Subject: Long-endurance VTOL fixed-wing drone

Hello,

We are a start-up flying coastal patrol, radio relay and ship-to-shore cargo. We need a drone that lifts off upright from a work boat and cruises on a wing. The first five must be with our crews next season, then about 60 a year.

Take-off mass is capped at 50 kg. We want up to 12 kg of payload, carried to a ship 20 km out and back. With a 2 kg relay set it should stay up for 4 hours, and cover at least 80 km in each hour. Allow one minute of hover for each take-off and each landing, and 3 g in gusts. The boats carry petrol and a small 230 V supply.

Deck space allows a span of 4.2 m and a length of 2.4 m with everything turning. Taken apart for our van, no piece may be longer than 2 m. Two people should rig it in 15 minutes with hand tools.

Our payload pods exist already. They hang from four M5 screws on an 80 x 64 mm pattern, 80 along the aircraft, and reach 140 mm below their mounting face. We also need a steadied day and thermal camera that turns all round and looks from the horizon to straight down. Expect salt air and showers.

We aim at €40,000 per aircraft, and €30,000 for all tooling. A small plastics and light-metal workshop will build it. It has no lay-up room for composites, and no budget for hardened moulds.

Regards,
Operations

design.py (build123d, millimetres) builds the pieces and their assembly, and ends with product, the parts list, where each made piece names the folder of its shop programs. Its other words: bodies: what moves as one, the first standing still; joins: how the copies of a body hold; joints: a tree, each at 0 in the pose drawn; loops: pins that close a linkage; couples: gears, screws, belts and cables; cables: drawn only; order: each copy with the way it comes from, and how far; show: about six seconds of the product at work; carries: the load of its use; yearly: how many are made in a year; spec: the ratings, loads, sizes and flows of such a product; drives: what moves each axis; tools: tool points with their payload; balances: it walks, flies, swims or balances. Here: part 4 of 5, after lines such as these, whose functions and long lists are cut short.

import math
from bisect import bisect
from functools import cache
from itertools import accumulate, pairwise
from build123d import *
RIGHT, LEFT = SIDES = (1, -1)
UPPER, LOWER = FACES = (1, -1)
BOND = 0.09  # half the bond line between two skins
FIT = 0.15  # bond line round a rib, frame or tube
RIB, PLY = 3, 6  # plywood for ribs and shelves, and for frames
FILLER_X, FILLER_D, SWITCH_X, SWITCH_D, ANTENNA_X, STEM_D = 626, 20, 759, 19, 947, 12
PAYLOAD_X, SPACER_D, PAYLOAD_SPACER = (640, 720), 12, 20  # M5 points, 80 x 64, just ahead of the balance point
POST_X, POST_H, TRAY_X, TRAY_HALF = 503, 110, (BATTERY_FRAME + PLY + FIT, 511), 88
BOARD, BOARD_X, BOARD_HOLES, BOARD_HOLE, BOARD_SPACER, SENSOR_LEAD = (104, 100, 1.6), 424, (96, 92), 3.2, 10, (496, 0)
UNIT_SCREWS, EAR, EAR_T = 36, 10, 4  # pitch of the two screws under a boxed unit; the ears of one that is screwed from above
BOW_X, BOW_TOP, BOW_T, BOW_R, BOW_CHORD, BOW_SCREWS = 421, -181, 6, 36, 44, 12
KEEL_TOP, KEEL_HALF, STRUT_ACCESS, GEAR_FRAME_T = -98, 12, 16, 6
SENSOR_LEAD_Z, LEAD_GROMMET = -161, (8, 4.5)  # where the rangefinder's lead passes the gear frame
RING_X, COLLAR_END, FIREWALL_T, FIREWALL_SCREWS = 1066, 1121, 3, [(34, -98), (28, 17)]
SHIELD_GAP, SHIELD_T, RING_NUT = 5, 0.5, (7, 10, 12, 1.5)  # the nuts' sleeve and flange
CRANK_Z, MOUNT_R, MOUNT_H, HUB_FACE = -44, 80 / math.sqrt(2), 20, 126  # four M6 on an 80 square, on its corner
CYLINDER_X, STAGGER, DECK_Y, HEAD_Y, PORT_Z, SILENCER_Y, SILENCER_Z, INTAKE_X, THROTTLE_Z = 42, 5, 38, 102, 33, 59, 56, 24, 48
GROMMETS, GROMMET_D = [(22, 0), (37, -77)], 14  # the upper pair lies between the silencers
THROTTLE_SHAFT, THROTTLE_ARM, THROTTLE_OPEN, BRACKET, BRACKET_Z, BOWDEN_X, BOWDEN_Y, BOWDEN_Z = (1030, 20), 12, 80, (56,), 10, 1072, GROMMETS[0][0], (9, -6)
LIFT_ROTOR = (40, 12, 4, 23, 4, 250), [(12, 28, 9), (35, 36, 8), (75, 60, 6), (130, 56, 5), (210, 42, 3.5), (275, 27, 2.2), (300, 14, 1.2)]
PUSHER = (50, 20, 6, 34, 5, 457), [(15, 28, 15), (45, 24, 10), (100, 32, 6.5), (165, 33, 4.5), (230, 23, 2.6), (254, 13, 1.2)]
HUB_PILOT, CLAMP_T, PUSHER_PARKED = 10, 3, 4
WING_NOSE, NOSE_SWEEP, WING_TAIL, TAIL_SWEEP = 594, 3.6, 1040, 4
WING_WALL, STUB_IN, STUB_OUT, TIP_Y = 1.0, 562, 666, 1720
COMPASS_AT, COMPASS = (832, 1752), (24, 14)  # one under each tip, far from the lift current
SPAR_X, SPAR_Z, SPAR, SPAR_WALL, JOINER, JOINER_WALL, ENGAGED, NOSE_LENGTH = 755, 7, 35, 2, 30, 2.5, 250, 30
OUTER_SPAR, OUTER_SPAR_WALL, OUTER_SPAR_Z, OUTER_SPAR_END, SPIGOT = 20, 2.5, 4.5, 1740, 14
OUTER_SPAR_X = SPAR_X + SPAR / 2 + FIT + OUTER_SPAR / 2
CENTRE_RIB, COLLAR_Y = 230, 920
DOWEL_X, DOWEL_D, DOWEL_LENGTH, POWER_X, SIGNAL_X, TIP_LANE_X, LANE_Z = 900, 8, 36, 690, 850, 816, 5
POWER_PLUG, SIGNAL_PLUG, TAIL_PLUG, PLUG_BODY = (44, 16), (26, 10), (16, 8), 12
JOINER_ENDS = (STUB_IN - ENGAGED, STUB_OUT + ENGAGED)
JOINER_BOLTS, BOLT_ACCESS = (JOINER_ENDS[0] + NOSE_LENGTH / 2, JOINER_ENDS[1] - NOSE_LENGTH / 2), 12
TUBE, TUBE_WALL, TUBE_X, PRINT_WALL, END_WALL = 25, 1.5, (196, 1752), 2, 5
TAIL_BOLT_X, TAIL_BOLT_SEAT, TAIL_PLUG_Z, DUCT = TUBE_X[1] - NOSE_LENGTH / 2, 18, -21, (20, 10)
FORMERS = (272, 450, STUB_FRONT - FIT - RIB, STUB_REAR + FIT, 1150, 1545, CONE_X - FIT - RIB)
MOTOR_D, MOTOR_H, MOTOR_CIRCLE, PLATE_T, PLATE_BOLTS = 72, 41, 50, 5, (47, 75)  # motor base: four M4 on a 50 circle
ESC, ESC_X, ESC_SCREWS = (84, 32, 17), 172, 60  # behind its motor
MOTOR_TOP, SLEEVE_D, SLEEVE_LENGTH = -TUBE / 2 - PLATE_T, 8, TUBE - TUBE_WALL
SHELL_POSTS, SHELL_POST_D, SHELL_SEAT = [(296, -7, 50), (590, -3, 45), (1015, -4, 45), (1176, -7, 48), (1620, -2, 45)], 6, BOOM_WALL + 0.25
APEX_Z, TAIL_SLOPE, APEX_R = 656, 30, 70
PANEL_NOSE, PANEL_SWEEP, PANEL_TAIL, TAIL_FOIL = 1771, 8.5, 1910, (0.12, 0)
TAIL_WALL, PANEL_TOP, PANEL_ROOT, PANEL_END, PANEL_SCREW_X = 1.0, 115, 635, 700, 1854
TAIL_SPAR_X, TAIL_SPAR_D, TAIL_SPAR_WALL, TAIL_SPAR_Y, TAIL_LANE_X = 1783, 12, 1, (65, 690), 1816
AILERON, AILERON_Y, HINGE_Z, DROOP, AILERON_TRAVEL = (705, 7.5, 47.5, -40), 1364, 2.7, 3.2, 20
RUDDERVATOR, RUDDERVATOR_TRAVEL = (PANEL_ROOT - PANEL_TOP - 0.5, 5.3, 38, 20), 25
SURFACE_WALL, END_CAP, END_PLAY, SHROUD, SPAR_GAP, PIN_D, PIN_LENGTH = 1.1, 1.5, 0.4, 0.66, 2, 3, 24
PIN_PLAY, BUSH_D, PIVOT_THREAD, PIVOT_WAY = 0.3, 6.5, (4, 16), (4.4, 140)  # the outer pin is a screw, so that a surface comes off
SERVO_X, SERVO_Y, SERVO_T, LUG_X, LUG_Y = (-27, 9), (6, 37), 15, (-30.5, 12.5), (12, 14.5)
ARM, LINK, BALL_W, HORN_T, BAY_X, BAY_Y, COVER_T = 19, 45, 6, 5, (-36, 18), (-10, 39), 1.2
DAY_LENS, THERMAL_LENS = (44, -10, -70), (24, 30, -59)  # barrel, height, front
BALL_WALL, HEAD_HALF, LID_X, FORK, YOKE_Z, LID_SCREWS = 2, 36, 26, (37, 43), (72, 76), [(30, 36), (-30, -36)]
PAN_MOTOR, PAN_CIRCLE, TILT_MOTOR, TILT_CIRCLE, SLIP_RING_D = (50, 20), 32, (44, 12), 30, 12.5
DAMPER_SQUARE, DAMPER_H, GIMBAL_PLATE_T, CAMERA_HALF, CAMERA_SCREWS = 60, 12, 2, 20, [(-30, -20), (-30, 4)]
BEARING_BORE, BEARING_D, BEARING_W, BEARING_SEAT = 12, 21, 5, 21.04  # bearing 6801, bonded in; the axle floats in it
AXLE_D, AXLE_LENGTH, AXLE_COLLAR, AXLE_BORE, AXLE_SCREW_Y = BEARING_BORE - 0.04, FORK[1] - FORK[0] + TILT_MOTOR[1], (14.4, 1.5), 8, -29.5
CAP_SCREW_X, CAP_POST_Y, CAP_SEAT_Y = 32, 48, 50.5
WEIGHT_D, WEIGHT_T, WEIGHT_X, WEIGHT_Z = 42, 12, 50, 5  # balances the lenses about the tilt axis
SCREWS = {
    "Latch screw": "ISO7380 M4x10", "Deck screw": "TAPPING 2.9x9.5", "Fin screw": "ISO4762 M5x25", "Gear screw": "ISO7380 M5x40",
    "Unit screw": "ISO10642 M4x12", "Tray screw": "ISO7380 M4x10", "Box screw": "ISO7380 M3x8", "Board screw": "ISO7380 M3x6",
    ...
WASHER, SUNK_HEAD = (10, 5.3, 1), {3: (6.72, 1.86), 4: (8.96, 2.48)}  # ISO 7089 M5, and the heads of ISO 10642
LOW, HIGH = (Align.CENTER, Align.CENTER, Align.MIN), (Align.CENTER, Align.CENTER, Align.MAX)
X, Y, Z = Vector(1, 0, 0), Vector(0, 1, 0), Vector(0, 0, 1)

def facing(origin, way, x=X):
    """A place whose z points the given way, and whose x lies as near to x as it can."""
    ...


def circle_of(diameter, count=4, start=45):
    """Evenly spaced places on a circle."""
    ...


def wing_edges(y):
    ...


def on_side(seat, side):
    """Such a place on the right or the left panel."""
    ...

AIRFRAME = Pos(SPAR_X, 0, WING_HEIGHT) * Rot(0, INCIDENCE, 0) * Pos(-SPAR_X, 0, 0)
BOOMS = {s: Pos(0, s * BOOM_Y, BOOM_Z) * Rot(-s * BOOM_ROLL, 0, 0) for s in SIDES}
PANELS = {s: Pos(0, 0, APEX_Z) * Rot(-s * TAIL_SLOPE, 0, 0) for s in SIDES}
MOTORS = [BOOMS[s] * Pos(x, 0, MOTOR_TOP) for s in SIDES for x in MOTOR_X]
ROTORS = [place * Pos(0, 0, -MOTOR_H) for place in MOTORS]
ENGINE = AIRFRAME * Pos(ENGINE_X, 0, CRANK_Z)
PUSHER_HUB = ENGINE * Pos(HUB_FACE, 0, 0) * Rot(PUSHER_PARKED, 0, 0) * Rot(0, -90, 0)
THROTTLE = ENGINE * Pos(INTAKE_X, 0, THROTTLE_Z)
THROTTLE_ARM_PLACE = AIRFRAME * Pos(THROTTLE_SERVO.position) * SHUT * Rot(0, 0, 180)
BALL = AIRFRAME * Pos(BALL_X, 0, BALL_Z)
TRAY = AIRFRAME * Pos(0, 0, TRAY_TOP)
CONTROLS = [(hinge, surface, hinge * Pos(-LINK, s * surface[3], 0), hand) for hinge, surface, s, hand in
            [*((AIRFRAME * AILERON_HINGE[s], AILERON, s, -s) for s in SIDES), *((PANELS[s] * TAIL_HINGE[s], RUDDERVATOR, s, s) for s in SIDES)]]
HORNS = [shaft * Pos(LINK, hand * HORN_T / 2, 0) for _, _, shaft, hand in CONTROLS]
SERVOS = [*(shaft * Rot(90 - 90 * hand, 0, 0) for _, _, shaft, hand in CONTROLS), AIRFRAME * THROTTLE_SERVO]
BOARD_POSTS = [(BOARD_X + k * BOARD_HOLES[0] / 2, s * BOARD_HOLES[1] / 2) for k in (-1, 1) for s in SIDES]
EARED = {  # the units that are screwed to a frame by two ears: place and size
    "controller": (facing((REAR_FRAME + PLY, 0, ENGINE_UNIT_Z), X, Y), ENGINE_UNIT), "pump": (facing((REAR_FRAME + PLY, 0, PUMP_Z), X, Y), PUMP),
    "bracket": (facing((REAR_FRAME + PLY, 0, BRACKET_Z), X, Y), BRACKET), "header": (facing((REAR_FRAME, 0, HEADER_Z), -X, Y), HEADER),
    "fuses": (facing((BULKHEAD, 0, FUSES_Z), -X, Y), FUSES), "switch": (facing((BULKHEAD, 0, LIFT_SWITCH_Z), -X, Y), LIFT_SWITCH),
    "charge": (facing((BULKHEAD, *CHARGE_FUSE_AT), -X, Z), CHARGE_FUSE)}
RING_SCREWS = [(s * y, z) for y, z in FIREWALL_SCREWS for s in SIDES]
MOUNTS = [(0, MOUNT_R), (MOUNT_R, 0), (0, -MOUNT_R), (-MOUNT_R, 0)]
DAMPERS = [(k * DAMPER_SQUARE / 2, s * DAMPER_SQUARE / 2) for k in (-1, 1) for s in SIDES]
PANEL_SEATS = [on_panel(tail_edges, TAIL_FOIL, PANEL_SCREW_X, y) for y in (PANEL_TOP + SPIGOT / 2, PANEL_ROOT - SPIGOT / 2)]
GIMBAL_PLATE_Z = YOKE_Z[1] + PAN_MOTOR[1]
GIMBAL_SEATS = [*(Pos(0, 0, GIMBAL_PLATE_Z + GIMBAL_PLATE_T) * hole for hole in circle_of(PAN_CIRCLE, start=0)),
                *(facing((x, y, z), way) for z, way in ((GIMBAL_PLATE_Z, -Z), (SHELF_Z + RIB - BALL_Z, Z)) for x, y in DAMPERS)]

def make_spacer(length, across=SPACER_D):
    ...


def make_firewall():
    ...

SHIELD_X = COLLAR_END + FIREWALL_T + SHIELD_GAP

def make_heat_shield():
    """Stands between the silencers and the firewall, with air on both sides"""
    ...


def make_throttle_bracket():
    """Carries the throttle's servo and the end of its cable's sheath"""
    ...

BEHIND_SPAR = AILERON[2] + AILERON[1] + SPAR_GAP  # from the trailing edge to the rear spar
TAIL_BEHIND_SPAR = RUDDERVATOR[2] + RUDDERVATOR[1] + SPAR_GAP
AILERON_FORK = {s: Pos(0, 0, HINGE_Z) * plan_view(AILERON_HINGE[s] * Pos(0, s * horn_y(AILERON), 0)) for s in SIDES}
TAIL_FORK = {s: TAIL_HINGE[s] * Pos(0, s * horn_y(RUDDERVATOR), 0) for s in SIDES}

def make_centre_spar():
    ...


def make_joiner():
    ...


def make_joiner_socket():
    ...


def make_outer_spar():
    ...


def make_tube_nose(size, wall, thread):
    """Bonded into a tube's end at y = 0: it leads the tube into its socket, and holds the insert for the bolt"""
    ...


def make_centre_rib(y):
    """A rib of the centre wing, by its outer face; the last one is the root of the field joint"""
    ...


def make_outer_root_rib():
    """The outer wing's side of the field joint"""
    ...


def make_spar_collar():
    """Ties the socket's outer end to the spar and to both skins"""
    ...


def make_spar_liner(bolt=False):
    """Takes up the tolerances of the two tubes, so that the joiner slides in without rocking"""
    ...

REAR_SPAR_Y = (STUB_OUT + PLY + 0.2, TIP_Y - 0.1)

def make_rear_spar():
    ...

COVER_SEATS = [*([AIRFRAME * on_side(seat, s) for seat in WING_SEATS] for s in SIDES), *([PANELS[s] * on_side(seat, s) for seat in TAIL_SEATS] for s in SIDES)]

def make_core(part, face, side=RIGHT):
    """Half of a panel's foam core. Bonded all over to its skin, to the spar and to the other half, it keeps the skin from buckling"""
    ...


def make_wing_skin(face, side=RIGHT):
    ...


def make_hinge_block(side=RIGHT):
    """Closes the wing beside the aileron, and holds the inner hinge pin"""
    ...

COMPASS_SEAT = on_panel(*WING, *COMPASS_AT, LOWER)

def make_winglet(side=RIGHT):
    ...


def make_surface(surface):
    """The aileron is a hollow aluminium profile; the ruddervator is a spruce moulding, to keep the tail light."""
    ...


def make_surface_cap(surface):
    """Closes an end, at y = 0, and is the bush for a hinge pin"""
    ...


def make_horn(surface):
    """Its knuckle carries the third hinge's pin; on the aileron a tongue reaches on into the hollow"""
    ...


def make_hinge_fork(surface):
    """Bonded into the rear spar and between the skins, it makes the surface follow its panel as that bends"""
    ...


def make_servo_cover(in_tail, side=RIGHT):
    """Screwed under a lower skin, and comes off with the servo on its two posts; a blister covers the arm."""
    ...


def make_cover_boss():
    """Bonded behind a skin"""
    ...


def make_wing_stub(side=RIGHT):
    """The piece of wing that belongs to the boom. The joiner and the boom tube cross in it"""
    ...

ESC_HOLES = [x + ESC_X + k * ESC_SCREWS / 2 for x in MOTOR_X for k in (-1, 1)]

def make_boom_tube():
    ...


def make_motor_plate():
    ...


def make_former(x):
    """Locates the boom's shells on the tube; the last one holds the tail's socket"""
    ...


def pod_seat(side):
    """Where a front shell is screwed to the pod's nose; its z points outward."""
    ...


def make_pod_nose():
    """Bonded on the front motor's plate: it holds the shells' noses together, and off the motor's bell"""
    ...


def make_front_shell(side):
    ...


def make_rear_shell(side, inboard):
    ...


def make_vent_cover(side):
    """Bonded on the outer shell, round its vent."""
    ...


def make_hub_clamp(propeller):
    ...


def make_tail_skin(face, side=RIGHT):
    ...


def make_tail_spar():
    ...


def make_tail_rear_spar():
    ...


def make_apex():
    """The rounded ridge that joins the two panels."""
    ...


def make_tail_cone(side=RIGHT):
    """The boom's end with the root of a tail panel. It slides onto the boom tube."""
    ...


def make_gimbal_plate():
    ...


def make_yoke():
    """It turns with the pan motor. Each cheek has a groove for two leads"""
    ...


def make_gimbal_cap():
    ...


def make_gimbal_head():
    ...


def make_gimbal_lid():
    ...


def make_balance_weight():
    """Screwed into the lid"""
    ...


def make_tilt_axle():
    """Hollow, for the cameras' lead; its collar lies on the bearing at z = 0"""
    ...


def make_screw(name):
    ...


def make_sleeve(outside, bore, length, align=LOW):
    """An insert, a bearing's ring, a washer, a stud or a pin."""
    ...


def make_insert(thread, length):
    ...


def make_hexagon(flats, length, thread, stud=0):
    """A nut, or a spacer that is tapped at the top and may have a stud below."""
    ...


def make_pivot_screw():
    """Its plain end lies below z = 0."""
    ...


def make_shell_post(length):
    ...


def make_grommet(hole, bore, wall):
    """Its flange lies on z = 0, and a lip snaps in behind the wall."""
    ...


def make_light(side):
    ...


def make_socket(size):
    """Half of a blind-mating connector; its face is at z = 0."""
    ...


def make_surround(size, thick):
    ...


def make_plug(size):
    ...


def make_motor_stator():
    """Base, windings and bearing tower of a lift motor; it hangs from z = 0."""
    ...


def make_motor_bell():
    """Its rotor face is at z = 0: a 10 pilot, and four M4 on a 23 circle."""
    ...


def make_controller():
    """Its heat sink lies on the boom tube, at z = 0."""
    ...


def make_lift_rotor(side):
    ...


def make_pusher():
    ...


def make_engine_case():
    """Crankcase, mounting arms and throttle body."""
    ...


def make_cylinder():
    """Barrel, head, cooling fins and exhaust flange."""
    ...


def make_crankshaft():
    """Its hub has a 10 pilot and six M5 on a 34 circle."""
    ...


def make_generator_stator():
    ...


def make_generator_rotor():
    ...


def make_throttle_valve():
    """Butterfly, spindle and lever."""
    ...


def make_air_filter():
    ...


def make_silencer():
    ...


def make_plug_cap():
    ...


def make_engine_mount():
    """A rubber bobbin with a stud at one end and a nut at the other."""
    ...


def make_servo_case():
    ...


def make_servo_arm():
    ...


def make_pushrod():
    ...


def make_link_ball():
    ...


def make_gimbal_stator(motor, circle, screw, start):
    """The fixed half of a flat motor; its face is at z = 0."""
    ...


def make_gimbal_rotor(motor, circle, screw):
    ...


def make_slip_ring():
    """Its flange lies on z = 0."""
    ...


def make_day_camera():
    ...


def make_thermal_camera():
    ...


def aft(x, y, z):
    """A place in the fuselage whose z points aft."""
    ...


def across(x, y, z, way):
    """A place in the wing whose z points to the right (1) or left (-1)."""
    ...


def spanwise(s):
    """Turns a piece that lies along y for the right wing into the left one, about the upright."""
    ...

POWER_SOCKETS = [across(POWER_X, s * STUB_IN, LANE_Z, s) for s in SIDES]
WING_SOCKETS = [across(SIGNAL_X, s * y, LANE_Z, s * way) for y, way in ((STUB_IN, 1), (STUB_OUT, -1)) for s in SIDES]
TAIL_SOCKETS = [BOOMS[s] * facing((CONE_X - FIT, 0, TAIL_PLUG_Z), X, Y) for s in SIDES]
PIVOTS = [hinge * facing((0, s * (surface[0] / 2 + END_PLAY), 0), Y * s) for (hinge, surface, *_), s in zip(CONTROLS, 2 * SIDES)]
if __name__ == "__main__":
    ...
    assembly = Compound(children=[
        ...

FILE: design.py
        *[TRAY * Pos(x, y, BOARD_SPACER + BOARD[2]) * make_screw("Board screw") for x, y in BOARD_POSTS],  # Board screw

        AIRFRAME * make_firewall(),  # Firewall-1
        *[aft(COLLAR_END + FIREWALL_T, s * y, z) * make_grommet(GROMMET_D, GROMMET_D - 3, FIREWALL_T) for y, z in GROMMETS for s in SIDES],  # Firewall grommet
        *[aft(SHIELD_X + SHIELD_T, s * y, z) * make_grommet(GROMMET_D, GROMMET_D - 3, SHIELD_T) for y, z in GROMMETS for s in SIDES],  # Shield grommet
        aft(BOW_X + GEAR_FRAME_T / 2, 0, SENSOR_LEAD_Z) * make_grommet(*LEAD_GROMMET, GEAR_FRAME_T),  # Frame grommet-1
        *[aft(COLLAR_END + FIREWALL_T, y, z) * make_sleeve(10, 5.3, SHIELD_GAP) for y, z in RING_SCREWS],  # Shield spacer
        AIRFRAME * make_heat_shield(),  # Heat shield-1
        *[aft(SHIELD_X + SHIELD_T, y, z) * make_screw("Firewall screw") for y, z in RING_SCREWS],  # Firewall screw
        *[aft(COLLAR_END + FIREWALL_T, y, CRANK_Z + z) * make_engine_mount() for y, z in MOUNTS],  # Engine mount
        *[aft(COLLAR_END, y, CRANK_Z + z) * Rot(180, 0, 0) * make_screw("Mount screw") for y, z in MOUNTS],  # Mount screw
        ENGINE * make_engine_case(),  # Engine case-1
        *[ENGINE * Pos(CYLINDER_X + s * STAGGER, 0, 0) * spanwise(s) * make_cylinder() for s in SIDES],  # Cylinder
        ENGINE * make_crankshaft(),  # Crankshaft-1
        ENGINE * make_generator_stator(),  # Generator stator-1
        ENGINE * make_generator_rotor(),  # Generator rotor-1
        THROTTLE * make_throttle_valve(),  # Throttle valve-1
        ENGINE * Pos(INTAKE_X, 0, THROTTLE_Z + 18) * make_air_filter(),  # Air filter-1
        *[ENGINE * Pos(CYLINDER_X, s * SILENCER_Y, SILENCER_Z) * make_silencer() for s in SIDES],  # Silencer
        *[ENGINE * facing((CYLINDER_X + s * STAGGER, s * HEAD_Y, 0), Y * s, -Z) * make_plug_cap() for s in SIDES],  # Plug cap
        AIRFRAME * make_throttle_bracket(),  # Throttle bracket-1
        PUSHER_HUB * make_pusher(),  # Pusher propeller-1
        PUSHER_HUB * Pos(0, 0, -PUSHER[0][1]) * make_hub_clamp(PUSHER[0]),  # Pusher clamp-1
        *[PUSHER_HUB * place * facing((0, 0, -PUSHER[0][1] - CLAMP_T), -Z) * make_screw("Pusher bolt") for place in circle_of(PUSHER[0][3], 6)],  # Pusher bolt

        AIRFRAME * Pos(SPAR_X, 0, SPAR_Z) * make_centre_spar(),  # Centre spar-1
        *[AIRFRAME * Pos(0, s * (CENTRE_RIB - RIB / 2), 0) * make_centre_rib(CENTRE_RIB) for s in SIDES],  # Centre rib A
        AIRFRAME * make_core("centre", UPPER, RIGHT),  # Right upper centre core-1
        AIRFRAME * make_core("centre", UPPER, LEFT),  # Left upper centre core-1
        AIRFRAME * make_core("centre", LOWER, RIGHT),  # Right lower centre core-1
        AIRFRAME * make_core("centre", LOWER, LEFT),  # Left lower centre core-1
        *[AIRFRAME * Pos(0, s * (STUB_IN - PLY / 2), 0) * make_centre_rib(STUB_IN) for s in SIDES],  # Centre root rib
        *[place * make_socket(POWER_PLUG) for place in POWER_SOCKETS],  # Power socket
        *[place * make_surround(POWER_PLUG, PLY) for place in POWER_SOCKETS],  # Power surround
        *[place * Pos(0, 0, FIT) * make_plug(POWER_PLUG) for place in POWER_SOCKETS],  # Power plug
        *[place * make_socket(SIGNAL_PLUG) for place in WING_SOCKETS],  # Wing socket
        *[place * make_surround(SIGNAL_PLUG, PLY) for place in WING_SOCKETS],  # Wing surround
        *[place * Pos(0, 0, FIT) * make_plug(SIGNAL_PLUG) for place in WING_SOCKETS],  # Wing plug
        *[across(DOWEL_X, s * (y + way * (FIT - 12)), LANE_Z, s * way) * make_sleeve(DOWEL_D, 0, DOWEL_LENGTH) for y, way in ((STUB_IN, 1), (STUB_OUT, -1)) for s in SIDES],  # Wing dowel
        AIRFRAME * make_wing_stub(RIGHT),  # Right stub-1
        AIRFRAME * make_wing_stub(LEFT),  # Left stub-1
        *[AIRFRAME * Pos(SPAR_X, 0, SPAR_Z) * spanwise(s) * make_joiner() for s in SIDES],  # Joiner
        *[AIRFRAME * Pos(SPAR_X, s * y, SPAR_Z) * spanwise(s * way) * make_tube_nose(JOINER, JOINER_WALL, 6) for y, way in zip(JOINER_ENDS, (-1, 1)) for s in SIDES],  # Joiner nose
        *[AIRFRAME * facing((SPAR_X, s * y, SPAR_Z - JOINER / 2 + JOINER_WALL + FIT), -Z) * make_insert(6, 10) for y in JOINER_BOLTS for s in SIDES],  # Joiner insert
        *[AIRFRAME * facing((SPAR_X, s * y, SPAR_Z - SPAR / 2), -Z) * make_screw("Joiner bolt") for y in JOINER_BOLTS for s in SIDES],  # Joiner bolt
        *[AIRFRAME * Pos(SPAR_X, 0, SPAR_Z) * spanwise(s) * make_joiner_socket() for s in SIDES],  # Joiner socket
        *[AIRFRAME * Pos(SPAR_X, s * y, SPAR_Z) * spanwise(s * way) * make_spar_liner() for y, way in ((STUB_IN, -1), (STUB_OUT, 1)) for s in SIDES],  # Mouth liner
        *[AIRFRAME * Pos(SPAR_X, s * y, SPAR_Z) * spanwise(s * way) * make_spar_liner(True) for y, way in zip(JOINER_ENDS, (1, -1)) for s in SIDES],  # Bolt liner
        *[AIRFRAME * Pos(OUTER_SPAR_X, 0, OUTER_SPAR_Z) * spanwise(s) * make_outer_spar() for s in SIDES],  # Outer spar
        *[AIRFRAME * Pos(0, s * (STUB_OUT + PLY / 2), 0) * make_outer_root_rib() for s in SIDES],  # Outer root rib
        *[AIRFRAME * Pos(0, s * COLLAR_Y, 0) * make_spar_collar() for s in SIDES],  # Spar collar
        AIRFRAME * make_core("outer", UPPER, RIGHT),  # Right upper core-1
        AIRFRAME * make_core("outer", UPPER, LEFT),  # Left upper core-1
        AIRFRAME * make_core("outer", LOWER, RIGHT),  # Right lower core-1
        AIRFRAME * make_core("outer", LOWER, LEFT),  # Left lower core-1
        *[AIRFRAME * Pos(wing_edges(REAR_SPAR_Y[0])[1] - BEHIND_SPAR - RIB / 2, s * REAR_SPAR_Y[0], 0) * Rot(0, 0, s * (90 + TAIL_SWEEP)) * make_rear_spar() for s in SIDES],  # Rear spar
        AIRFRAME * make_wing_skin(UPPER, RIGHT),  # Right upper skin-1
        AIRFRAME * make_wing_skin(UPPER, LEFT),  # Left upper skin-1
        AIRFRAME * make_wing_skin(LOWER, RIGHT),  # Right lower skin-1
        AIRFRAME * make_wing_skin(LOWER, LEFT),  # Left lower skin-1
        AIRFRAME * make_winglet(RIGHT),  # Right winglet-1
        AIRFRAME * make_winglet(LEFT),  # Left winglet-1
        AIRFRAME * make_light(RIGHT),  # Right light-1
        AIRFRAME * make_light(LEFT),  # Left light-1
        *[AIRFRAME * on_side(COMPASS_SEAT, s) * make_sleeve(COMPASS[0], 0, COMPASS[1], HIGH) for s in SIDES],  # Compass
        AIRFRAME * make_hinge_block(RIGHT),  # Right hinge block-1
        AIRFRAME * make_hinge_block(LEFT),  # Left hinge block-1
        AIRFRAME * make_servo_cover(False, RIGHT),  # Right wing servo cover-1
        AIRFRAME * make_servo_cover(False, LEFT),  # Left wing servo cover-1

        *[hinge * Rot(90 - 90 * s, 0, 0) * make_surface(AILERON) for (hinge, *_), s in zip(CONTROLS[:2], SIDES)],  # Aileron
        *[hinge * Rot(90 - 90 * k, 0, 0) * Pos(0, AILERON[0] / 2, 0) * make_surface_cap(AILERON) for hinge, *_ in CONTROLS[:2] for k in SIDES],  # Aileron cap
        *[place * make_horn(AILERON) for place in HORNS[:2]],  # Aileron horn
        *[AIRFRAME * AILERON_FORK[s] * make_hinge_fork(AILERON) for s in SIDES],  # Aileron fork
        *[hinge * Rot(90 - 90 * s, 0, 0) * make_surface(RUDDERVATOR) for (hinge, *_), s in zip(CONTROLS[2:], SIDES)],  # Ruddervator
        *[hinge * Rot(90 - 90 * k, 0, 0) * Pos(0, RUDDERVATOR[0] / 2, 0) * make_surface_cap(RUDDERVATOR) for hinge, *_ in CONTROLS[2:] for k in SIDES],  # Ruddervator cap
        *[place * make_horn(RUDDERVATOR) for place in HORNS[2:]],  # Ruddervator horn
        *[PANELS[s] * TAIL_FORK[s] * make_hinge_fork(RUDDERVATOR) for s in SIDES],  # Ruddervator fork
        *[place * facing((0, -PIN_LENGTH / 2, 0), Y) * make_sleeve(PIN_D, 0, PIN_LENGTH) for place in HORNS],  # Horn pin
        *[place * Pos(0, 0, -surface[0] - 2 * END_PLAY - PIN_LENGTH / 2) * make_sleeve(PIN_D, 0, PIN_LENGTH) for place, (_, surface, *_) in zip(PIVOTS, CONTROLS)],  # Hinge pin
        *[place * Rot(180, 0, 0) * make_insert(PIVOT_THREAD[0], 8) for place in PIVOTS],  # Pivot insert
        *[place * make_pivot_screw() for place in PIVOTS],  # Pivot screw
        *[shaft * facing((LINK, 0, -ARM), Y * -hand) * make_insert(3, 4) for _, _, shaft, hand in CONTROLS],  # Horn insert
        *[place * make_servo_case() for place in SERVOS],  # Servo case
        *[place * facing((x, LUG_Y[0], 0), -Y) * make_screw("Servo screw") for place in SERVOS for x in LUG_X],  # Servo screw
        *[seat * Pos(0, 0, -wall - BOND) * make_cover_boss() for seats, wall in zip(COVER_SEATS, 2 * [WING_WALL] + 2 * [TAIL_WALL]) for seat in seats],  # Cover boss
        *[seat * Pos(0, 0, FIT + COVER_T) * make_screw("Cover screw") for seats in COVER_SEATS for seat in seats],  # Cover screw
        *[place * make_servo_arm() for place in [*(shaft * spanwise(hand) for _, _, shaft, hand in CONTROLS), THROTTLE_ARM_PLACE]],  # Servo arm
        *[shaft * Pos(0, -hand * BALL_W / 2, -ARM) * make_pushrod() for _, _, shaft, hand in CONTROLS],  # Pushrod
        *[shaft * Pos(x, -hand * BALL_W / 2, -ARM) * make_link_ball() for _, _, shaft, hand in CONTROLS for x in (0, LINK)],  # Link ball
        *[shaft * facing((x, -hand * BALL_W, -ARM), Y * -hand) * make_screw("Link screw") for _, _, shaft, hand in CONTROLS for x in (0, LINK)],  # Link screw

        *[BOOMS[s] * make_boom_tube() for s in SIDES],  # Boom tube
        *[BOOMS[s] * Pos(TUBE_X[1], 0, 0) * Rot(0, 0, -90) * make_tube_nose(TUBE, TUBE_WALL, 5) for s in SIDES],  # Boom nose
        *[BOOMS[s] * facing((TAIL_BOLT_X, 0, TUBE_WALL + FIT - TUBE / 2), -Z) * make_insert(5, 10) for s in SIDES],  # Boom insert
        *[BOOMS[s] * make_former(FORMERS[0]) for s in SIDES],  # Former A
        *[BOOMS[s] * make_former(FORMERS[1]) for s in SIDES],  # Former B
        *[BOOMS[s] * make_former(FORMERS[2]) for s in SIDES],  # Former C
        *[BOOMS[s] * make_former(FORMERS[3]) for s in SIDES],  # Former D
        *[BOOMS[s] * make_former(FORMERS[4]) for s in SIDES],  # Former E
        *[BOOMS[s] * make_former(FORMERS[5]) for s in SIDES],  # Former F
        *[BOOMS[s] * make_former(FORMERS[6]) for s in SIDES],  # Former G
        *[BOOMS[s] * make_front_shell(RIGHT) for s in SIDES],  # Right pod shell
        *[BOOMS[s] * make_front_shell(LEFT) for s in SIDES],  # Left pod shell
        BOOMS[RIGHT] * make_rear_shell(RIGHT, False),  # Right outer shell-1
        BOOMS[RIGHT] * make_rear_shell(LEFT, True),  # Right inner shell-1
        BOOMS[LEFT] * make_rear_shell(LEFT, False),  # Left outer shell-1
        BOOMS[LEFT] * make_rear_shell(RIGHT, True),  # Left inner shell-1
        BOOMS[RIGHT] * make_vent_cover(RIGHT),  # Right vent cover-1
        BOOMS[LEFT] * make_vent_cover(LEFT),  # Left vent cover-1
        *[BOOMS[s] * facing((x, 0, z), Y) * make_shell_post(length) for s in SIDES for x, z, length in SHELL_POSTS if length == 45],  # Shell post 45
        *[BOOMS[s] * facing((x, 0, z), Y) * make_shell_post(length) for s in SIDES for x, z, length in SHELL_POSTS if length == 48],  # Shell post 48
        *[BOOMS[s] * facing((x, 0, z), Y) * make_shell_post(length) for s in SIDES for x, z, length in SHELL_POSTS if length == 50],  # Shell post 50
        *[BOOMS[s] * facing((x, k * (length / 2 + SHELL_SEAT), z), Y * k) * make_screw("Shell screw") for s in SIDES for k in SIDES for x, z, length in SHELL_POSTS],  # Shell screw
        *[place * make_motor_plate() for place in MOTORS],  # Motor plate
        *[BOOMS[s] * make_pod_nose() for s in SIDES],  # Pod nose
        *[BOOMS[s] * pod_seat(k) * make_screw("Pod screw") for s in SIDES for k in SIDES],  # Pod screw
        *[place * Pos(x, 0, PLATE_T + TUBE) * make_spacer(SLEEVE_LENGTH, SLEEVE_D) for place in MOTORS for x in PLATE_BOLTS],  # Crush sleeve
        *[place * Pos(x, 0, PLATE_T + TUBE) * make_screw("Plate bolt") for place in MOTORS for x in PLATE_BOLTS],  # Plate bolt
        *[place * facing((x, 0, 0), -Z) * make_hexagon(8, 6.2, 5) for place in MOTORS for x in PLATE_BOLTS],  # Plate nut
        *[place * make_motor_stator() for place in MOTORS],  # Motor stator
        *[place * hole * Pos(0, 0, PLATE_T) * make_screw("Motor screw") for place in MOTORS for hole in circle_of(MOTOR_CIRCLE)],  # Motor screw
        *[place * make_motor_bell() for place in ROTORS],  # Motor bell
        *[ROTORS[k] * make_lift_rotor(RIGHT) for k in (0, 3)],  # Anticlockwise rotor
        *[ROTORS[k] * make_lift_rotor(LEFT) for k in (1, 2)],  # Clockwise rotor
        *[place * Pos(0, 0, -LIFT_ROTOR[0][1]) * make_hub_clamp(LIFT_ROTOR[0]) for place in ROTORS],  # Rotor clamp
        *[place * hole * facing((0, 0, -LIFT_ROTOR[0][1] - CLAMP_T), -Z) * make_screw("Rotor screw") for place in ROTORS for hole in circle_of(LIFT_ROTOR[0][3])],  # Rotor screw
        *[place * Pos(ESC_X, 0, PLATE_T) * make_controller() for place in MOTORS],  # Motor controller
        *[BOOMS[s] * Pos(x, 0, TUBE_WALL - TUBE / 2) * make_screw("Controller screw") for s in SIDES for x in ESC_HOLES],  # Controller screw
        *[place * make_socket(TAIL_PLUG) for place in TAIL_SOCKETS],  # Tail socket
        *[place * make_surround(TAIL_PLUG, RIB) for place in TAIL_SOCKETS],  # Tail surround
        *[place * Pos(0, 0, FIT) * make_plug(TAIL_PLUG) for place in TAIL_SOCKETS],  # Tail plug

        BOOMS[RIGHT] * make_tail_cone(RIGHT),  # Right tail cone-1
        BOOMS[LEFT] * make_tail_cone(LEFT),  # Left tail cone-1
        *[BOOMS[s] * facing((TAIL_BOLT_X, 0, -TAIL_BOLT_SEAT), -Z) * make_sleeve(*WASHER) for s in SIDES],  # Tail washer
        *[BOOMS[s] * facing((TAIL_BOLT_X, 0, -TAIL_BOLT_SEAT - WASHER[2]), -Z) * make_screw("Tail bolt") for s in SIDES],  # Tail bolt
        Pos(0, 0, APEX_Z) * make_apex(),  # Tail apex-1
        *[PANELS[s] * Pos(TAIL_SPAR_X, s * sum(TAIL_SPAR_Y) / 2, 0) * make_tail_spar() for s in SIDES],  # Tail spar
        *[PANELS[face] * Rot(90 - 90 * face, 0, 0) * make_core("tail", UPPER, RIGHT) for face in FACES],  # Right tail core
        *[PANELS[-face] * Rot(90 - 90 * face, 0, 0) * make_core("tail", UPPER, LEFT) for face in FACES],  # Left tail core
        *[PANELS[s] * Pos(PANEL_TAIL - TAIL_BEHIND_SPAR - RIB / 2, s * PANEL_TOP, 0) * Rot(0, 0, s * 90) * make_tail_rear_spar() for s in SIDES],  # Tail rear spar
        PANELS[RIGHT] * make_tail_skin(UPPER, RIGHT),  # Right upper tail skin-1
        PANELS[LEFT] * make_tail_skin(UPPER, LEFT),  # Left upper tail skin-1
        PANELS[RIGHT] * make_tail_skin(LOWER, RIGHT),  # Right lower tail skin-1
        PANELS[LEFT] * make_tail_skin(LOWER, LEFT),  # Left lower tail skin-1
        *[PANELS[s] * on_side(seat, s) * make_screw("Panel screw") for s in SIDES for seat in PANEL_SEATS],  # Panel screw
        PANELS[RIGHT] * make_servo_cover(True, RIGHT),  # Right tail servo cover-1
        PANELS[LEFT] * make_servo_cover(True, LEFT),  # Left tail servo cover-1

        BALL * Pos(0, 0, GIMBAL_PLATE_Z) * make_gimbal_plate(),  # Gimbal plate-1
        *[BALL * Pos(x, y, GIMBAL_PLATE_Z + GIMBAL_PLATE_T) * make_sleeve(10, 3, DAMPER_H) for x, y in DAMPERS],  # Damper
        *[BALL * place * make_screw("Gimbal screw") for place in GIMBAL_SEATS],  # Gimbal screw
        BALL * Pos(0, 0, GIMBAL_PLATE_Z) * make_gimbal_stator(PAN_MOTOR, PAN_CIRCLE, 3, 0),  # Pan stator-1
        BALL * Pos(0, 0, YOKE_Z[1]) * make_gimbal_rotor(PAN_MOTOR, PAN_CIRCLE, 3),  # Pan rotor-1
        BALL * Pos(0, 0, GIMBAL_PLATE_Z + GIMBAL_PLATE_T) * make_slip_ring(),  # Slip ring body-1
        BALL * Pos(0, 0, YOKE_Z[1]) * make_sleeve(8, 0, PAN_MOTOR[1] + 1.9),  # Slip ring shaft-1
        BALL * make_yoke(),  # Yoke-1
        *[BALL * hole * facing((0, 0, YOKE_Z[0]), -Z) * make_screw("Pan screw") for hole in circle_of(PAN_CIRCLE)],  # Pan screw
        *[BALL * spanwise(s) * make_gimbal_cap() for s in SIDES],  # Gimbal cap
        *[BALL * facing((x, s * CAP_SEAT_Y, 0), Y * s) * make_screw("Cap screw") for s in SIDES for x in (-CAP_SCREW_X, CAP_SCREW_X)],  # Cap screw
        BALL * facing((0, FORK[0], 0), Y) * make_gimbal_stator(TILT_MOTOR, TILT_CIRCLE, 2.5, 45),  # Tilt stator-1
        BALL * facing((0, FORK[0] - TILT_MOTOR[1], 0), Y) * make_gimbal_rotor(TILT_MOTOR, TILT_CIRCLE, 2.5),  # Tilt rotor-1
        *[BALL * facing((0, y, 0), Y * way) * hole * make_screw("Tilt screw") for y, way in ((FORK[1] - 3, 1), (FORK[0] - TILT_MOTOR[1] - 2.5, -1)) for hole in circle_of(TILT_CIRCLE)],  # Tilt screw
        BALL * facing((0, -FORK[1], 0), Y) * make_sleeve(BEARING_D, 15.3, BEARING_W),  # Bearing outer ring-1
        BALL * facing((0, -FORK[1], 0), Y) * make_sleeve(14.9, BEARING_BORE, BEARING_W),  # Bearing inner ring-1
        BALL * facing((0, -FORK[1], 0), -Y) * make_tilt_axle(),  # Tilt axle-1
        BALL * facing((AXLE_D / 2 + 9.5, AXLE_SCREW_Y, 0), X, Y) * make_screw("Axle screw"),  # Axle screw-1
        BALL * make_gimbal_head(),  # Gimbal head-1
        BALL * make_gimbal_lid(),  # Gimbal lid-1
        BALL * facing((WEIGHT_X, 0, WEIGHT_Z), -X, Y) * make_balance_weight(),  # Balance weight-1
        BALL * facing((WEIGHT_X - WEIGHT_T, 0, WEIGHT_Z), -X, Y) * make_screw("Weight screw"),  # Weight screw-1
        *[BALL * facing((LID_X + 3, y, z), X, Y) * make_screw("Lid screw") for y, z in LID_SCREWS],  # Lid screw
        BALL * make_day_camera(),  # Day camera-1
        BALL * facing((DAY_LENS[2] + 1, 0, DAY_LENS[1]), -X, Y) * make_sleeve(27.9, 0, 1.5),  # Camera window-1

        *[BALL * facing((x, 4 - HEAD_HALF, z), -Y) * make_screw("Camera screw") for x, z in CAMERA_SCREWS],  # Camera screw
        BALL * make_thermal_camera(),  # Thermal camera-1
    ])


# The product's lists are worked out from the sizes and places above
NAMES = {RIGHT: "Right", LEFT: "Left"}
CONTROL_NAMES = ["right aileron", "left aileron", "right ruddervator", "left ruddervator"]
ROTOR_NAMES = ["right front rotor", "right rear rotor", "left front rotor", "left rear rotor"]
BLADES = ["Anticlockwise rotor-1", "Clockwise rotor-1", "Clockwise rotor-2", "Anticlockwise rotor-2"]
GREY, DARK = "#b9c2cc paint", "#2b303b plastic"


def xyz(vector):
    return [round(v, 3) for v in vector]


def point(place, *at):
    return xyz((place * Pos(*at)).position) if at else xyz(place.position)


def way(place, *direction):
    return xyz((place * Pos(*direction)).position - place.position)


def copies(name, count, batch=0):
    """The names of count copies; with a batch number, those of the later sets of count."""
    return [f"{name}-{batch * count + k + 1}" for k in range(count)]


def made(material, finish, names):
    return {name: {"folder": name.lower().replace(" ", "_"), "material": material, "finish": finish} for name in names.split(", ")}


def bought(name, finish, material, grams, *threads):
    return {"bought": name, "finish": finish, "material": material, "grams": grams, **({"threads": list(threads)} if threads else {})}


def thread(d, start, end, male=False):
    return {"male": male, "d": d, "pitch": {2: 0.4, 2.5: 0.45, 3: 0.5, 4: 0.7, 5: 0.8, 6: 1}.get(d, 1), "from": xyz(start), "to": xyz(end)}


def tapped(d, places, depth):
    """Tapped holes that start at the given places and run along their z."""
    return [thread(d, place.position, (place * Pos(0, 0, depth)).position) for place in places]


UNIT_HOLES = [Pos(k * UNIT_SCREWS / 2, 0, 0) for k in (-1, 1)]
ENGINE_NAME = "two-stroke petrol motor, boxer twin 100 cc 7 kW, with starter-generator 500 W, crank sensor, injector, throttle body with return spring, filter and silencers"
MOTOR_NAME = "brushless outrunner motor 72 x 41, 52 V, 180 KV, 150 A peak, with Hall sensor"
SERVO_NAME = "sealed servo 36 x 15, 8 V, 2.4 N m stalled, steel gears"
PAN_NAME, TILT_NAME = "brushless gimbal motor 50 x 20, 8 V, with encoder and driver", "brushless gimbal motor 44 x 12, 8 V, with encoder and driver"

PIECES = {
    **made("PC", GREY, "Hull, Deck, Hatch, Right upper skin, Left upper skin, Right lower skin, Left lower skin, Right pod shell, Left pod shell, "
           "Right outer shell, Right inner shell, Left outer shell, Left inner shell, Right upper tail skin, Left upper tail skin, "
           "Right lower tail skin, Left lower tail skin"),
    **made("PA12", GREY, "Right stub, Left stub, Right winglet, Left winglet, Right tail cone, Left tail cone, Tail apex, Fin, Right hinge block, "
           "Left hinge block, Right wing servo cover, Left wing servo cover, Right tail servo cover, Left tail servo cover, Aileron cap, "
           "Ruddervator cap, Aileron horn, Ruddervator horn, Service panel, Right vent cover, Left vent cover"),
    **made("PA12", "white paint", "Yoke, Gimbal cap, Gimbal head, Gimbal lid"),
    **made("PA12", "#1c1f3a paint", "Engine ring, Foot"),
    **made("PA12", "white plastic", "Latch bridge, Fin block, Joiner nose, Boom nose, Cover boss, Service frame, Throttle bracket, Pod nose"),
    **made("plywood", "plywood", "Nose frame, Battery frame, Bulkhead, Front spar frame, Rear spar frame, Rear frame, Hatch bow, Nose shelf, "
           "Battery floor, Pack stop, Tray, Sill, Hatch rim, Centre rib A, Centre root rib, Outer root rib, Spar collar, "
           "Rear spar, Former A, Former B, Former C, Former D, Former E, Former F, Former G, Tail rear spar"),
    **made("foam", "#b9c2cc plastic", "Right upper centre core, Left upper centre core, Right lower centre core, Left lower centre core, "
           "Right upper core, Left upper core, Right lower core, Left lower core, Right tail core, Left tail core"),
    **made("aluminium 6061-T6", "aluminium", "Centre spar, Joiner, Joiner socket, Outer spar, Boom tube, Tail spar, Rail, Gear spacer, Gear frame, "
           "Crush sleeve, Latch cup, Motor plate, Rotor clamp, Pusher clamp, Gimbal plate, Tilt axle"),
    **made("aluminium 6061-T6", "#1c1f3a aluminium", "Firewall"),
    **made("aluminium 7075-T6", GREY, "Landing bow"),
    **made("aluminium 7075-T6", "aluminium", "Fin strut"),
    **made("stainless steel 304", "stainless steel", "Heat shield"),
    **made("aluminium 6063-T6", GREY, "Aileron"),
    **made("spruce", GREY, "Ruddervator"),
    **made("mild steel S235", "zinc steel", "Balance weight, Nose weight"),
    **made("HDPE", "white plastic", "Fuel tank"),
    **made("FR4", "green", "Supply board"),
    **made("PA12", GREY, "Aileron fork, Ruddervator fork"),

    **{name: {"bought": size} for name, size in SCREWS.items()},
    **{name: {"bought": SCREWS[name], "finish": GREY} for name in ("Shell screw", "Pod screw", "Service screw")},
    **{name: {"bought": size} for name, size in {
        "Latch insert": "INSERT M4x8", "Service insert": "INSERT M3x5", "Fin insert": "INSERT M5x8", "Joiner insert": "INSERT M6x10",
        "Boom insert": "INSERT M5x10", "Horn insert": "INSERT M3x4", "Pivot insert": "INSERT M4x8", "Plate nut": "ISO7040 M5",
        "Fin washer": "ISO7089 M5", "Tail washer": "ISO7089 M5", "Hatch peg": "ISO2338 5x14", "Wing dowel": "ISO2338 8x36", "Hinge pin": "ISO2338 3x24",
        "Horn pin": "ISO2338 3x24", "Bearing outer ring": "BEARING 6801", "Bearing inner ring": "BEARING 6801"}.items()},
    "Tray post": bought("hexagon spacer M4 x 110, male and female", "aluminium", "aluminium", 12, *tapped(4, [Pos(0, 0, POST_H)], -10), thread(4, Z * 0, Z * -9, True)),
    "Board spacer": bought("hexagon spacer M3 x 10", "brass", "brass", 1.6, *tapped(3, [Pos()], BOARD_SPACER)),
    "Payload spacer": bought("hexagon spacer M5 x 20, male and female, blind", "aluminium", "aluminium", 4, *tapped(5, [Pos(0, 0, PAYLOAD_SPACER)], -10), thread(5, Z * 0, Z * -8, True)),
    "Shield spacer": bought("round spacer 10 x 5.3 x 5", "stainless steel", "stainless steel", 2.2),
    "Ring nut": bought("flanged sleeve nut M5 x 10", "stainless steel", "stainless steel", 2.4, *tapped(5, [Pos()], -RING_NUT[1] - RING_NUT[3])),
    "Pivot screw": bought("pivot screw M4 x 16 with a plain end 3 x 12 and a nylon locking patch", "stainless steel", "stainless steel", 2, thread(PIVOT_THREAD[0], Z * 0, Z * PIVOT_THREAD[1], True)),
    **dict.fromkeys(("Mouth liner", "Bolt liner"), bought("filled epoxy resin", "grey plastic", "epoxy", 4)),
    "Service gasket": bought("polysulphide sealant, formed in place", "black rubber", "rubber", 4),
    "Sill seal": bought("self-adhesive closed-cell foam tape 6 x 3", "black foam", "foam", 3),
    "Bow seal": bought("self-adhesive closed-cell foam tape 6 x 3", "black foam", "foam", 1),
    **{f"Shell post {length}": bought(f"round spacer M3 x {length}, 6 mm, tapped at both ends", "aluminium", "aluminium", 3.3,
                                      *tapped(3, [facing((0, 0, s * length / 2), Z * s) for s in SIDES], -10)) for _, _, length in SHELL_POSTS},
    "Switch nut": bought("panel nut M19 x 1", "stainless steel", "stainless steel", 3, *tapped(SWITCH_D, [Pos()], 3)),
    "Stem nut": bought("panel nut M12 x 1", "stainless steel", "stainless steel", 2, *tapped(STEM_D, [Pos()], 3)),
    "Tank pad": bought("self-adhesive foam tape 12 x 3", "black foam", "foam", 1),
    "Spar pad": bought("self-adhesive foam tape 30 x 3", "black foam", "foam", 2),
    "End pad": bought("self-adhesive foam tape 12 x 4", "black foam", "foam", 1),
    "Pack pad": bought("self-adhesive rubber sheet 1 mm", "black rubber", "rubber", 2),
    "Backup pad": bought("self-adhesive non-slip foam pad 6 mm", "black foam", "foam", 1),
    "Autopilot pad": bought("double-sided damping foam pad", "black foam", "foam", 2),
    **dict.fromkeys(("Tank grommet", "Filler grommet"), bought("fuel grommet 25 x 20, NBR", "black rubber", "rubber NBR", 2)),
    **dict.fromkeys(("Firewall grommet", "Shield grommet"), bought("cable grommet 14 x 11, silicone", "black rubber", "silicone", 0.7)),
    "Frame grommet": bought("cable grommet 8 x 4.5", "black rubber", "rubber", 0.4),
    "Battery strap": bought("hook-and-loop strap 25 mm", "black fabric", "fabric", 12),
    "Backup strap": bought("hook-and-loop strap 16 mm", "black fabric", "fabric", 4),

    "Motor stator": bought(MOTOR_NAME, DARK, "aluminium", 390, *tapped(4, circle_of(MOTOR_CIRCLE), -7)),
    "Motor bell": bought(MOTOR_NAME, DARK, "aluminium", 260, *tapped(4, circle_of(LIFT_ROTOR[0][3]), 8.5)),
    "Motor controller": bought("brushless motor controller 14S 120 A, 160 A peak, with heat sink", "#1d2a45 paint", "aluminium", 110,
                               *tapped(3, [Pos(k * ESC_SCREWS / 2, 0, 0) for k in (-1, 1)], -7)),
    "Anticlockwise rotor": bought("carbon propeller 600 x 250, anticlockwise", "#9aa3ad paint", "carbon fibre", 110),
    "Clockwise rotor": bought("carbon propeller 600 x 250, clockwise", "#9aa3ad paint", "carbon fibre", 110),
    "Pusher propeller": bought("carbon pusher propeller 20 x 18 inch", "#55565e paint", "carbon fibre", 140),
    "Engine case": bought(ENGINE_NAME, "#56657a paint", "aluminium", 1300, *tapped(6, [facing((0, y, z), X, Y) for y, z in MOUNTS], 8)),
    "Cylinder": bought(ENGINE_NAME, "#56657a paint", "aluminium", 400),
    "Crankshaft": bought(ENGINE_NAME, "steel", "steel", 430, *tapped(5, [ENGINE.inverse() * PUSHER_HUB * p for p in circle_of(PUSHER[0][3], 6)], 12.7)),
    "Generator stator": bought(ENGINE_NAME, "copper", "steel", 330),
    "Generator rotor": bought(ENGINE_NAME, "blackened steel", "steel", 270),
    "Throttle valve": bought(ENGINE_NAME, "brass", "brass", 15),
    "Air filter": bought(ENGINE_NAME, "#2f5580 paint", "aluminium", 45),
    "Silencer": bought(ENGINE_NAME, "stainless steel", "stainless steel", 160),
    "Plug cap": bought(ENGINE_NAME, "stainless steel", "stainless steel", 30),
    "Engine mount": bought("silicone bobbin mount 20 x 20, M6 stud and nut", "black rubber", "silicone", 19, *tapped(6, [Pos()], 8), thread(6, Z * MOUNT_H, Z * (MOUNT_H + 7), True)),
    "Engine controller": bought("engine controller with twin ignition and injector drive, CAN, 8 V 12 W", DARK, "aluminium", 160),
    "Fuel pump": bought("petrol pump 3 bar with filter and regulator, 8 V 8 W", "aluminium", "aluminium", 90),
    "Fuel pickup": bought("tank pickup with level sender", "aluminium", "aluminium", 20),
    "Fuel clunk": bought("felt clunk filter 17 x 14", "brass", "brass", 18),
    "Tank vent": bought("tank vent with roll-over valve", "aluminium", "aluminium", 14),
    "Header tank": bought("header tank 0.1 l with air trap, for petrol", "white plastic", "plastic", 45),
    "Filler neck": bought("fuel filler neck M16 x 1", "#6f7c8c paint", "aluminium", 14, *tapped(16, [Pos(0, 0, 1.2)], -10)),
    "Fuel cap": bought("fuel cap M16 x 1 with NBR seal", "#6f7c8c paint", "aluminium", 7, thread(16, Z * 0, Z * -8, True)),

    "Servo case": bought(SERVO_NAME, DARK, "aluminium", 52),
    "Servo arm": bought(SERVO_NAME, "aluminium", "aluminium", 6, thread(3, (0, 0, -ARM), (0, HORN_T, -ARM))),
    "Pushrod": bought("pushrod M3 x 45 with two ball links", DARK, "steel", 4),
    "Link ball": bought("pushrod M3 x 45 with two ball links", "steel", "steel", 0.7),

    "Lift battery": bought("lithium polymer pack 7S 26 V 22 Ah 25 C with protection and thermistor", "#2a4f9b plastic", "battery", 3050),
    "Backup battery": bought("lithium polymer pack 6S 22 V 2.2 Ah with protection and thermistor", "#2a4f9b plastic", "battery", 330),
    "Power unit": bought("power management unit 500 W: starter drive, balancing chargers, two outputs 8 V 25 A with ideal diodes and one 12 V 2 A, CAN", "aluminium", "aluminium", 420, *tapped(4, UNIT_HOLES, 8)),
    "Pack plug": bought("pack plug, 2 poles 300 A", "#d9a400 plastic", "plastic", 25),
    "Lift switch": bought("sealed solid-state switch 80 V 300 A, 600 A peak, with pre-charge, key input and current and voltage sensor, CAN", "aluminium", "aluminium", 190),
    "Fuse block": bought("sealed fuse block with return bar, four fuses 100 A 80 V", "#c0281e plastic", "plastic", 210),
    "Charge fuse": bought("fuse 15 A 80 V in its sealed holder", "#c0281e plastic", "plastic", 14),
    "Arming socket": bought("sealed key switch with two reed contacts and steel keepers, 8 V", "#3d5566 plastic", "steel", 14),
    "Arming plug": bought("magnet key for the key switch", "#3d5566 plastic", "magnet", 12),
    "Ignition switch": bought("sealed latching push switch 19 mm", "#6f7c8c paint", "stainless steel", 16, thread(SWITCH_D, Z * 0, Z * -12, True)),
    **{f"{name} {part}": bought(f"blind-mating {half}, {poles}", finish, material, grams * share)
       for name, poles, colour, grams in (("Power", "4 poles 75 A, 150 A peak", "#d9a400 plastic", 18), ("Wing", "14 poles 5 A", DARK, 4), ("Tail", "4 poles 5 A", DARK, 2))
       for part, half, finish, material, share in (("plug", "plug", colour, "plastic", 1), ("socket", "socket in a floating mount", colour, "plastic", 1),
                                                   ("surround", "socket in a floating mount", "black rubber", "rubber CR", 0.2))},
    "Compass": bought("sealed compass module 24 mm, CAN, 8 V 0.2 W", GREY, "plastic", 8),
    "Autopilot": bought("autopilot 5 V 4 W with three inertial units, barometer, airspeed and satellite receiver, two CAN buses", "#d8641c plastic", "aluminium", 120),
    "Radio": bought("data and video radio 5 V 3 W with stub antenna", "aluminium", "aluminium", 60, *tapped(3, UNIT_HOLES, 8)),
    "Satellite antenna": bought("flush satellite antenna 40 mm", "#55698a plastic", "plastic", 20, thread(STEM_D, Z * 0, Z * -12, True)),
    "Pitot probe": bought("pitot-static probe 5 mm on a mast", "#6d6f73 paint", "stainless steel", 12),
    "Rangefinder": bought("laser rangefinder 100 m, 5 V 1 W", "#8e9094 plastic", "plastic", 50, thread(STEM_D, Z * 0, Z * -7, True)),
    "Right light": bought("flush LED navigation light 40 mm, green, 8 V 2 W", "#8495ab plastic", "polycarbonate", 10),
    "Left light": bought("flush LED navigation light 40 mm, red, 8 V 2 W", "#8495ab plastic", "polycarbonate", 10),

    "Damper": bought("rubber bobbin damper 10 x 12, M3 both ends", "black rubber", "rubber", 2, *tapped(3, [Pos()], 5), *tapped(3, [Pos(0, 0, DAMPER_H)], -5)),
    "Pan stator": bought(PAN_NAME, DARK, "aluminium", 65, *tapped(3, circle_of(PAN_CIRCLE, start=0), -4.6)),
    "Pan rotor": bought(PAN_NAME, DARK, "aluminium", 45, *tapped(3, circle_of(PAN_CIRCLE), 4.6)),
    "Tilt stator": bought(TILT_NAME, DARK, "aluminium", 40, *tapped(2.5, circle_of(TILT_CIRCLE), -4.6)),
    "Tilt rotor": bought(TILT_NAME, DARK, "aluminium", 28, *tapped(2.5, circle_of(TILT_CIRCLE), 4.6)),
    "Slip ring body": bought("capsule slip ring 12.5 mm, 12 ways 2 A", DARK, "plastic", 6),
    "Slip ring shaft": bought("capsule slip ring 12.5 mm, 12 ways 2 A", DARK, "plastic", 3),
    "Day camera": bought("zoom camera block 10x with gyro sensor and Ethernet video, 8 V 3 W", "black plastic", "aluminium", 170, *tapped(3, [facing((x, -CAMERA_HALF, z), Y) for x, z in CAMERA_SCREWS], 5)),
    "Camera window": bought("coated glass window 28 x 1.5", "#44607e plastic", "glass", 2),
    "Thermal camera": bought("thermal camera core 640 x 512 with lens, 8 V 1 W", "#3b4654 plastic", "aluminium", 35),
}


def control_pieces(k):
    """The copies of the k-th control's surface, horn and caps."""
    kind, n = ("Aileron", "Ruddervator")[k // 2], k % 2
    return f"{kind}-{n + 1}", f"{kind} horn-{n + 1}", copies(f"{kind} cap", 2, n)


BODIES = {
    "airframe": [],
    **{name: [f"Motor bell-{k + 1}", BLADES[k], f"Rotor clamp-{k + 1}", *copies("Rotor screw", 4, k)] for k, name in enumerate(ROTOR_NAMES)},
    "crank": ["Crankshaft-1", "Generator rotor-1", "Pusher propeller-1", "Pusher clamp-1", *copies("Pusher bolt", 6)],
    "throttle arm": ["Servo arm-5"],
    "butterfly": ["Throttle valve-1"],
    "yoke": ["Pan rotor-1", "Slip ring shaft-1", "Yoke-1", "Tilt stator-1", "Bearing outer ring-1", *copies("Pan screw", 4), *copies("Tilt screw", 4),
             *copies("Gimbal cap", 2), *copies("Cap screw", 4)],
    "camera": ["Gimbal head-1", "Gimbal lid-1", "Tilt rotor-1", "Tilt axle-1", "Bearing inner ring-1", "Day camera-1", "Camera window-1", "Thermal camera-1",
               *copies("Tilt screw", 4, 1), *copies("Camera screw", 2), *copies("Lid screw", 2), "Axle screw-1", "Balance weight-1", "Weight screw-1"]}
JOINTS, LOOPS, DRIVES = [], [], []
SERVO_RATING = (1, 2.4, 300)


def hinge(name, on, moves, place, axis, limits=None, drive=None):
    """Lists a hinge, and its drive as (fixed part, moving part, rated, peak, speed)."""
    JOINTS.append({"name": name, "type": "hinge", "on": on, "moves": moves, "at": point(place), "axis": way(place, *axis), **({"range": limits} if limits else {})})
    if drive:
        DRIVES.append({"joint": name, "by": list(drive[:2]), "rated": drive[2], "peak": drive[3], "speed": drive[4]})


# At 50 kg a lift rotor hovers at 5650 rpm and 4.3 N m, and gives 1.6 times that thrust at 7150 rpm. Its rating holds for 90 s at a time
for k, name in enumerate(ROTOR_NAMES):
    hinge(name, "airframe", name, ROTORS[k], Z, drive=(f"Motor stator-{k + 1}", f"Motor bell-{k + 1}", 4.5, 8, 7200 * 6))
hinge("pusher", "airframe", "crank", PUSHER_HUB, Z, drive=("Engine case-1", "Crankshaft-1", 8, 10, 7000 * 6))
hinge("throttle", "airframe", "throttle arm", THROTTLE_ARM_PLACE, -Y, [0, THROTTLE_OPEN], ("Servo case-5", "Servo arm-5", *SERVO_RATING))
hinge("butterfly", "airframe", "butterfly", THROTTLE, Y)
hinge("camera pan", "airframe", "yoke", BALL * Pos(0, 0, GIMBAL_PLATE_Z), Z, drive=("Pan stator-1", "Pan rotor-1", 0.2, 0.3, 60))
hinge("camera tilt", "yoke", "camera", BALL, Y, [-100, 20], ("Tilt stator-1", "Tilt rotor-1", 0.1, 0.15, 60))
for k, (name, (place, _, shaft, hand)) in enumerate(zip(CONTROL_NAMES, CONTROLS)):
    surface, horn, caps = control_pieces(k)
    travel = (AILERON_TRAVEL, RUDDERVATOR_TRAVEL)[k // 2]
    BODIES[f"{name} arm"] = [f"Servo arm-{k + 1}", f"Link ball-{2 * k + 1}", f"Link screw-{2 * k + 1}"]
    BODIES[f"{name} rod"] = [f"Pushrod-{k + 1}"]
    BODIES[name] = [surface, horn, *caps, f"Horn insert-{k + 1}", f"Horn pin-{k + 1}", f"Link ball-{2 * k + 2}", f"Link screw-{2 * k + 2}"]
    hinge(name, "airframe", f"{name} arm", shaft, Y, [-travel, travel], (f"Servo case-{k + 1}", f"Servo arm-{k + 1}", *SERVO_RATING))
    hinge(f"{name} link", f"{name} arm", f"{name} rod", shaft * Pos(0, -hand * BALL_W / 2, -ARM), Y)
    hinge(f"{name} hinge", "airframe", name, place, Y)
    LOOPS.append({"between": [f"{name} rod", name], "at": point(shaft, LINK, -hand * BALL_W / 2, -ARM), "axis": way(shaft, *Y)})

JOINS = []  # "press" on an insert is heat setting, and "tie" is a hook-and-loop strap drawn tight


def join(how, one, *others):
    JOINS.extend([one, other, how] for other in others)


def put(*names, way=None, travel=40):
    return {"put": list(names), **({"from": way, "travel": travel} if way else {})}


def aside(name, steps, way, travel):
    """A group that is built aside and then put in."""
    return [{"group": name, "steps": steps}, put(f"@{name}", way=way, travel=travel)]


UP, DOWN, AFT, AHEAD = (way(AIRFRAME, *v) for v in (Z, -Z, X, -X))
OUT = {s: way(AIRFRAME, *(Y * s)) for s in SIDES}


def ear_screws(*units):
    return [name for unit in units for name in copies("Ear screw", 2, list(EARED).index(unit))]
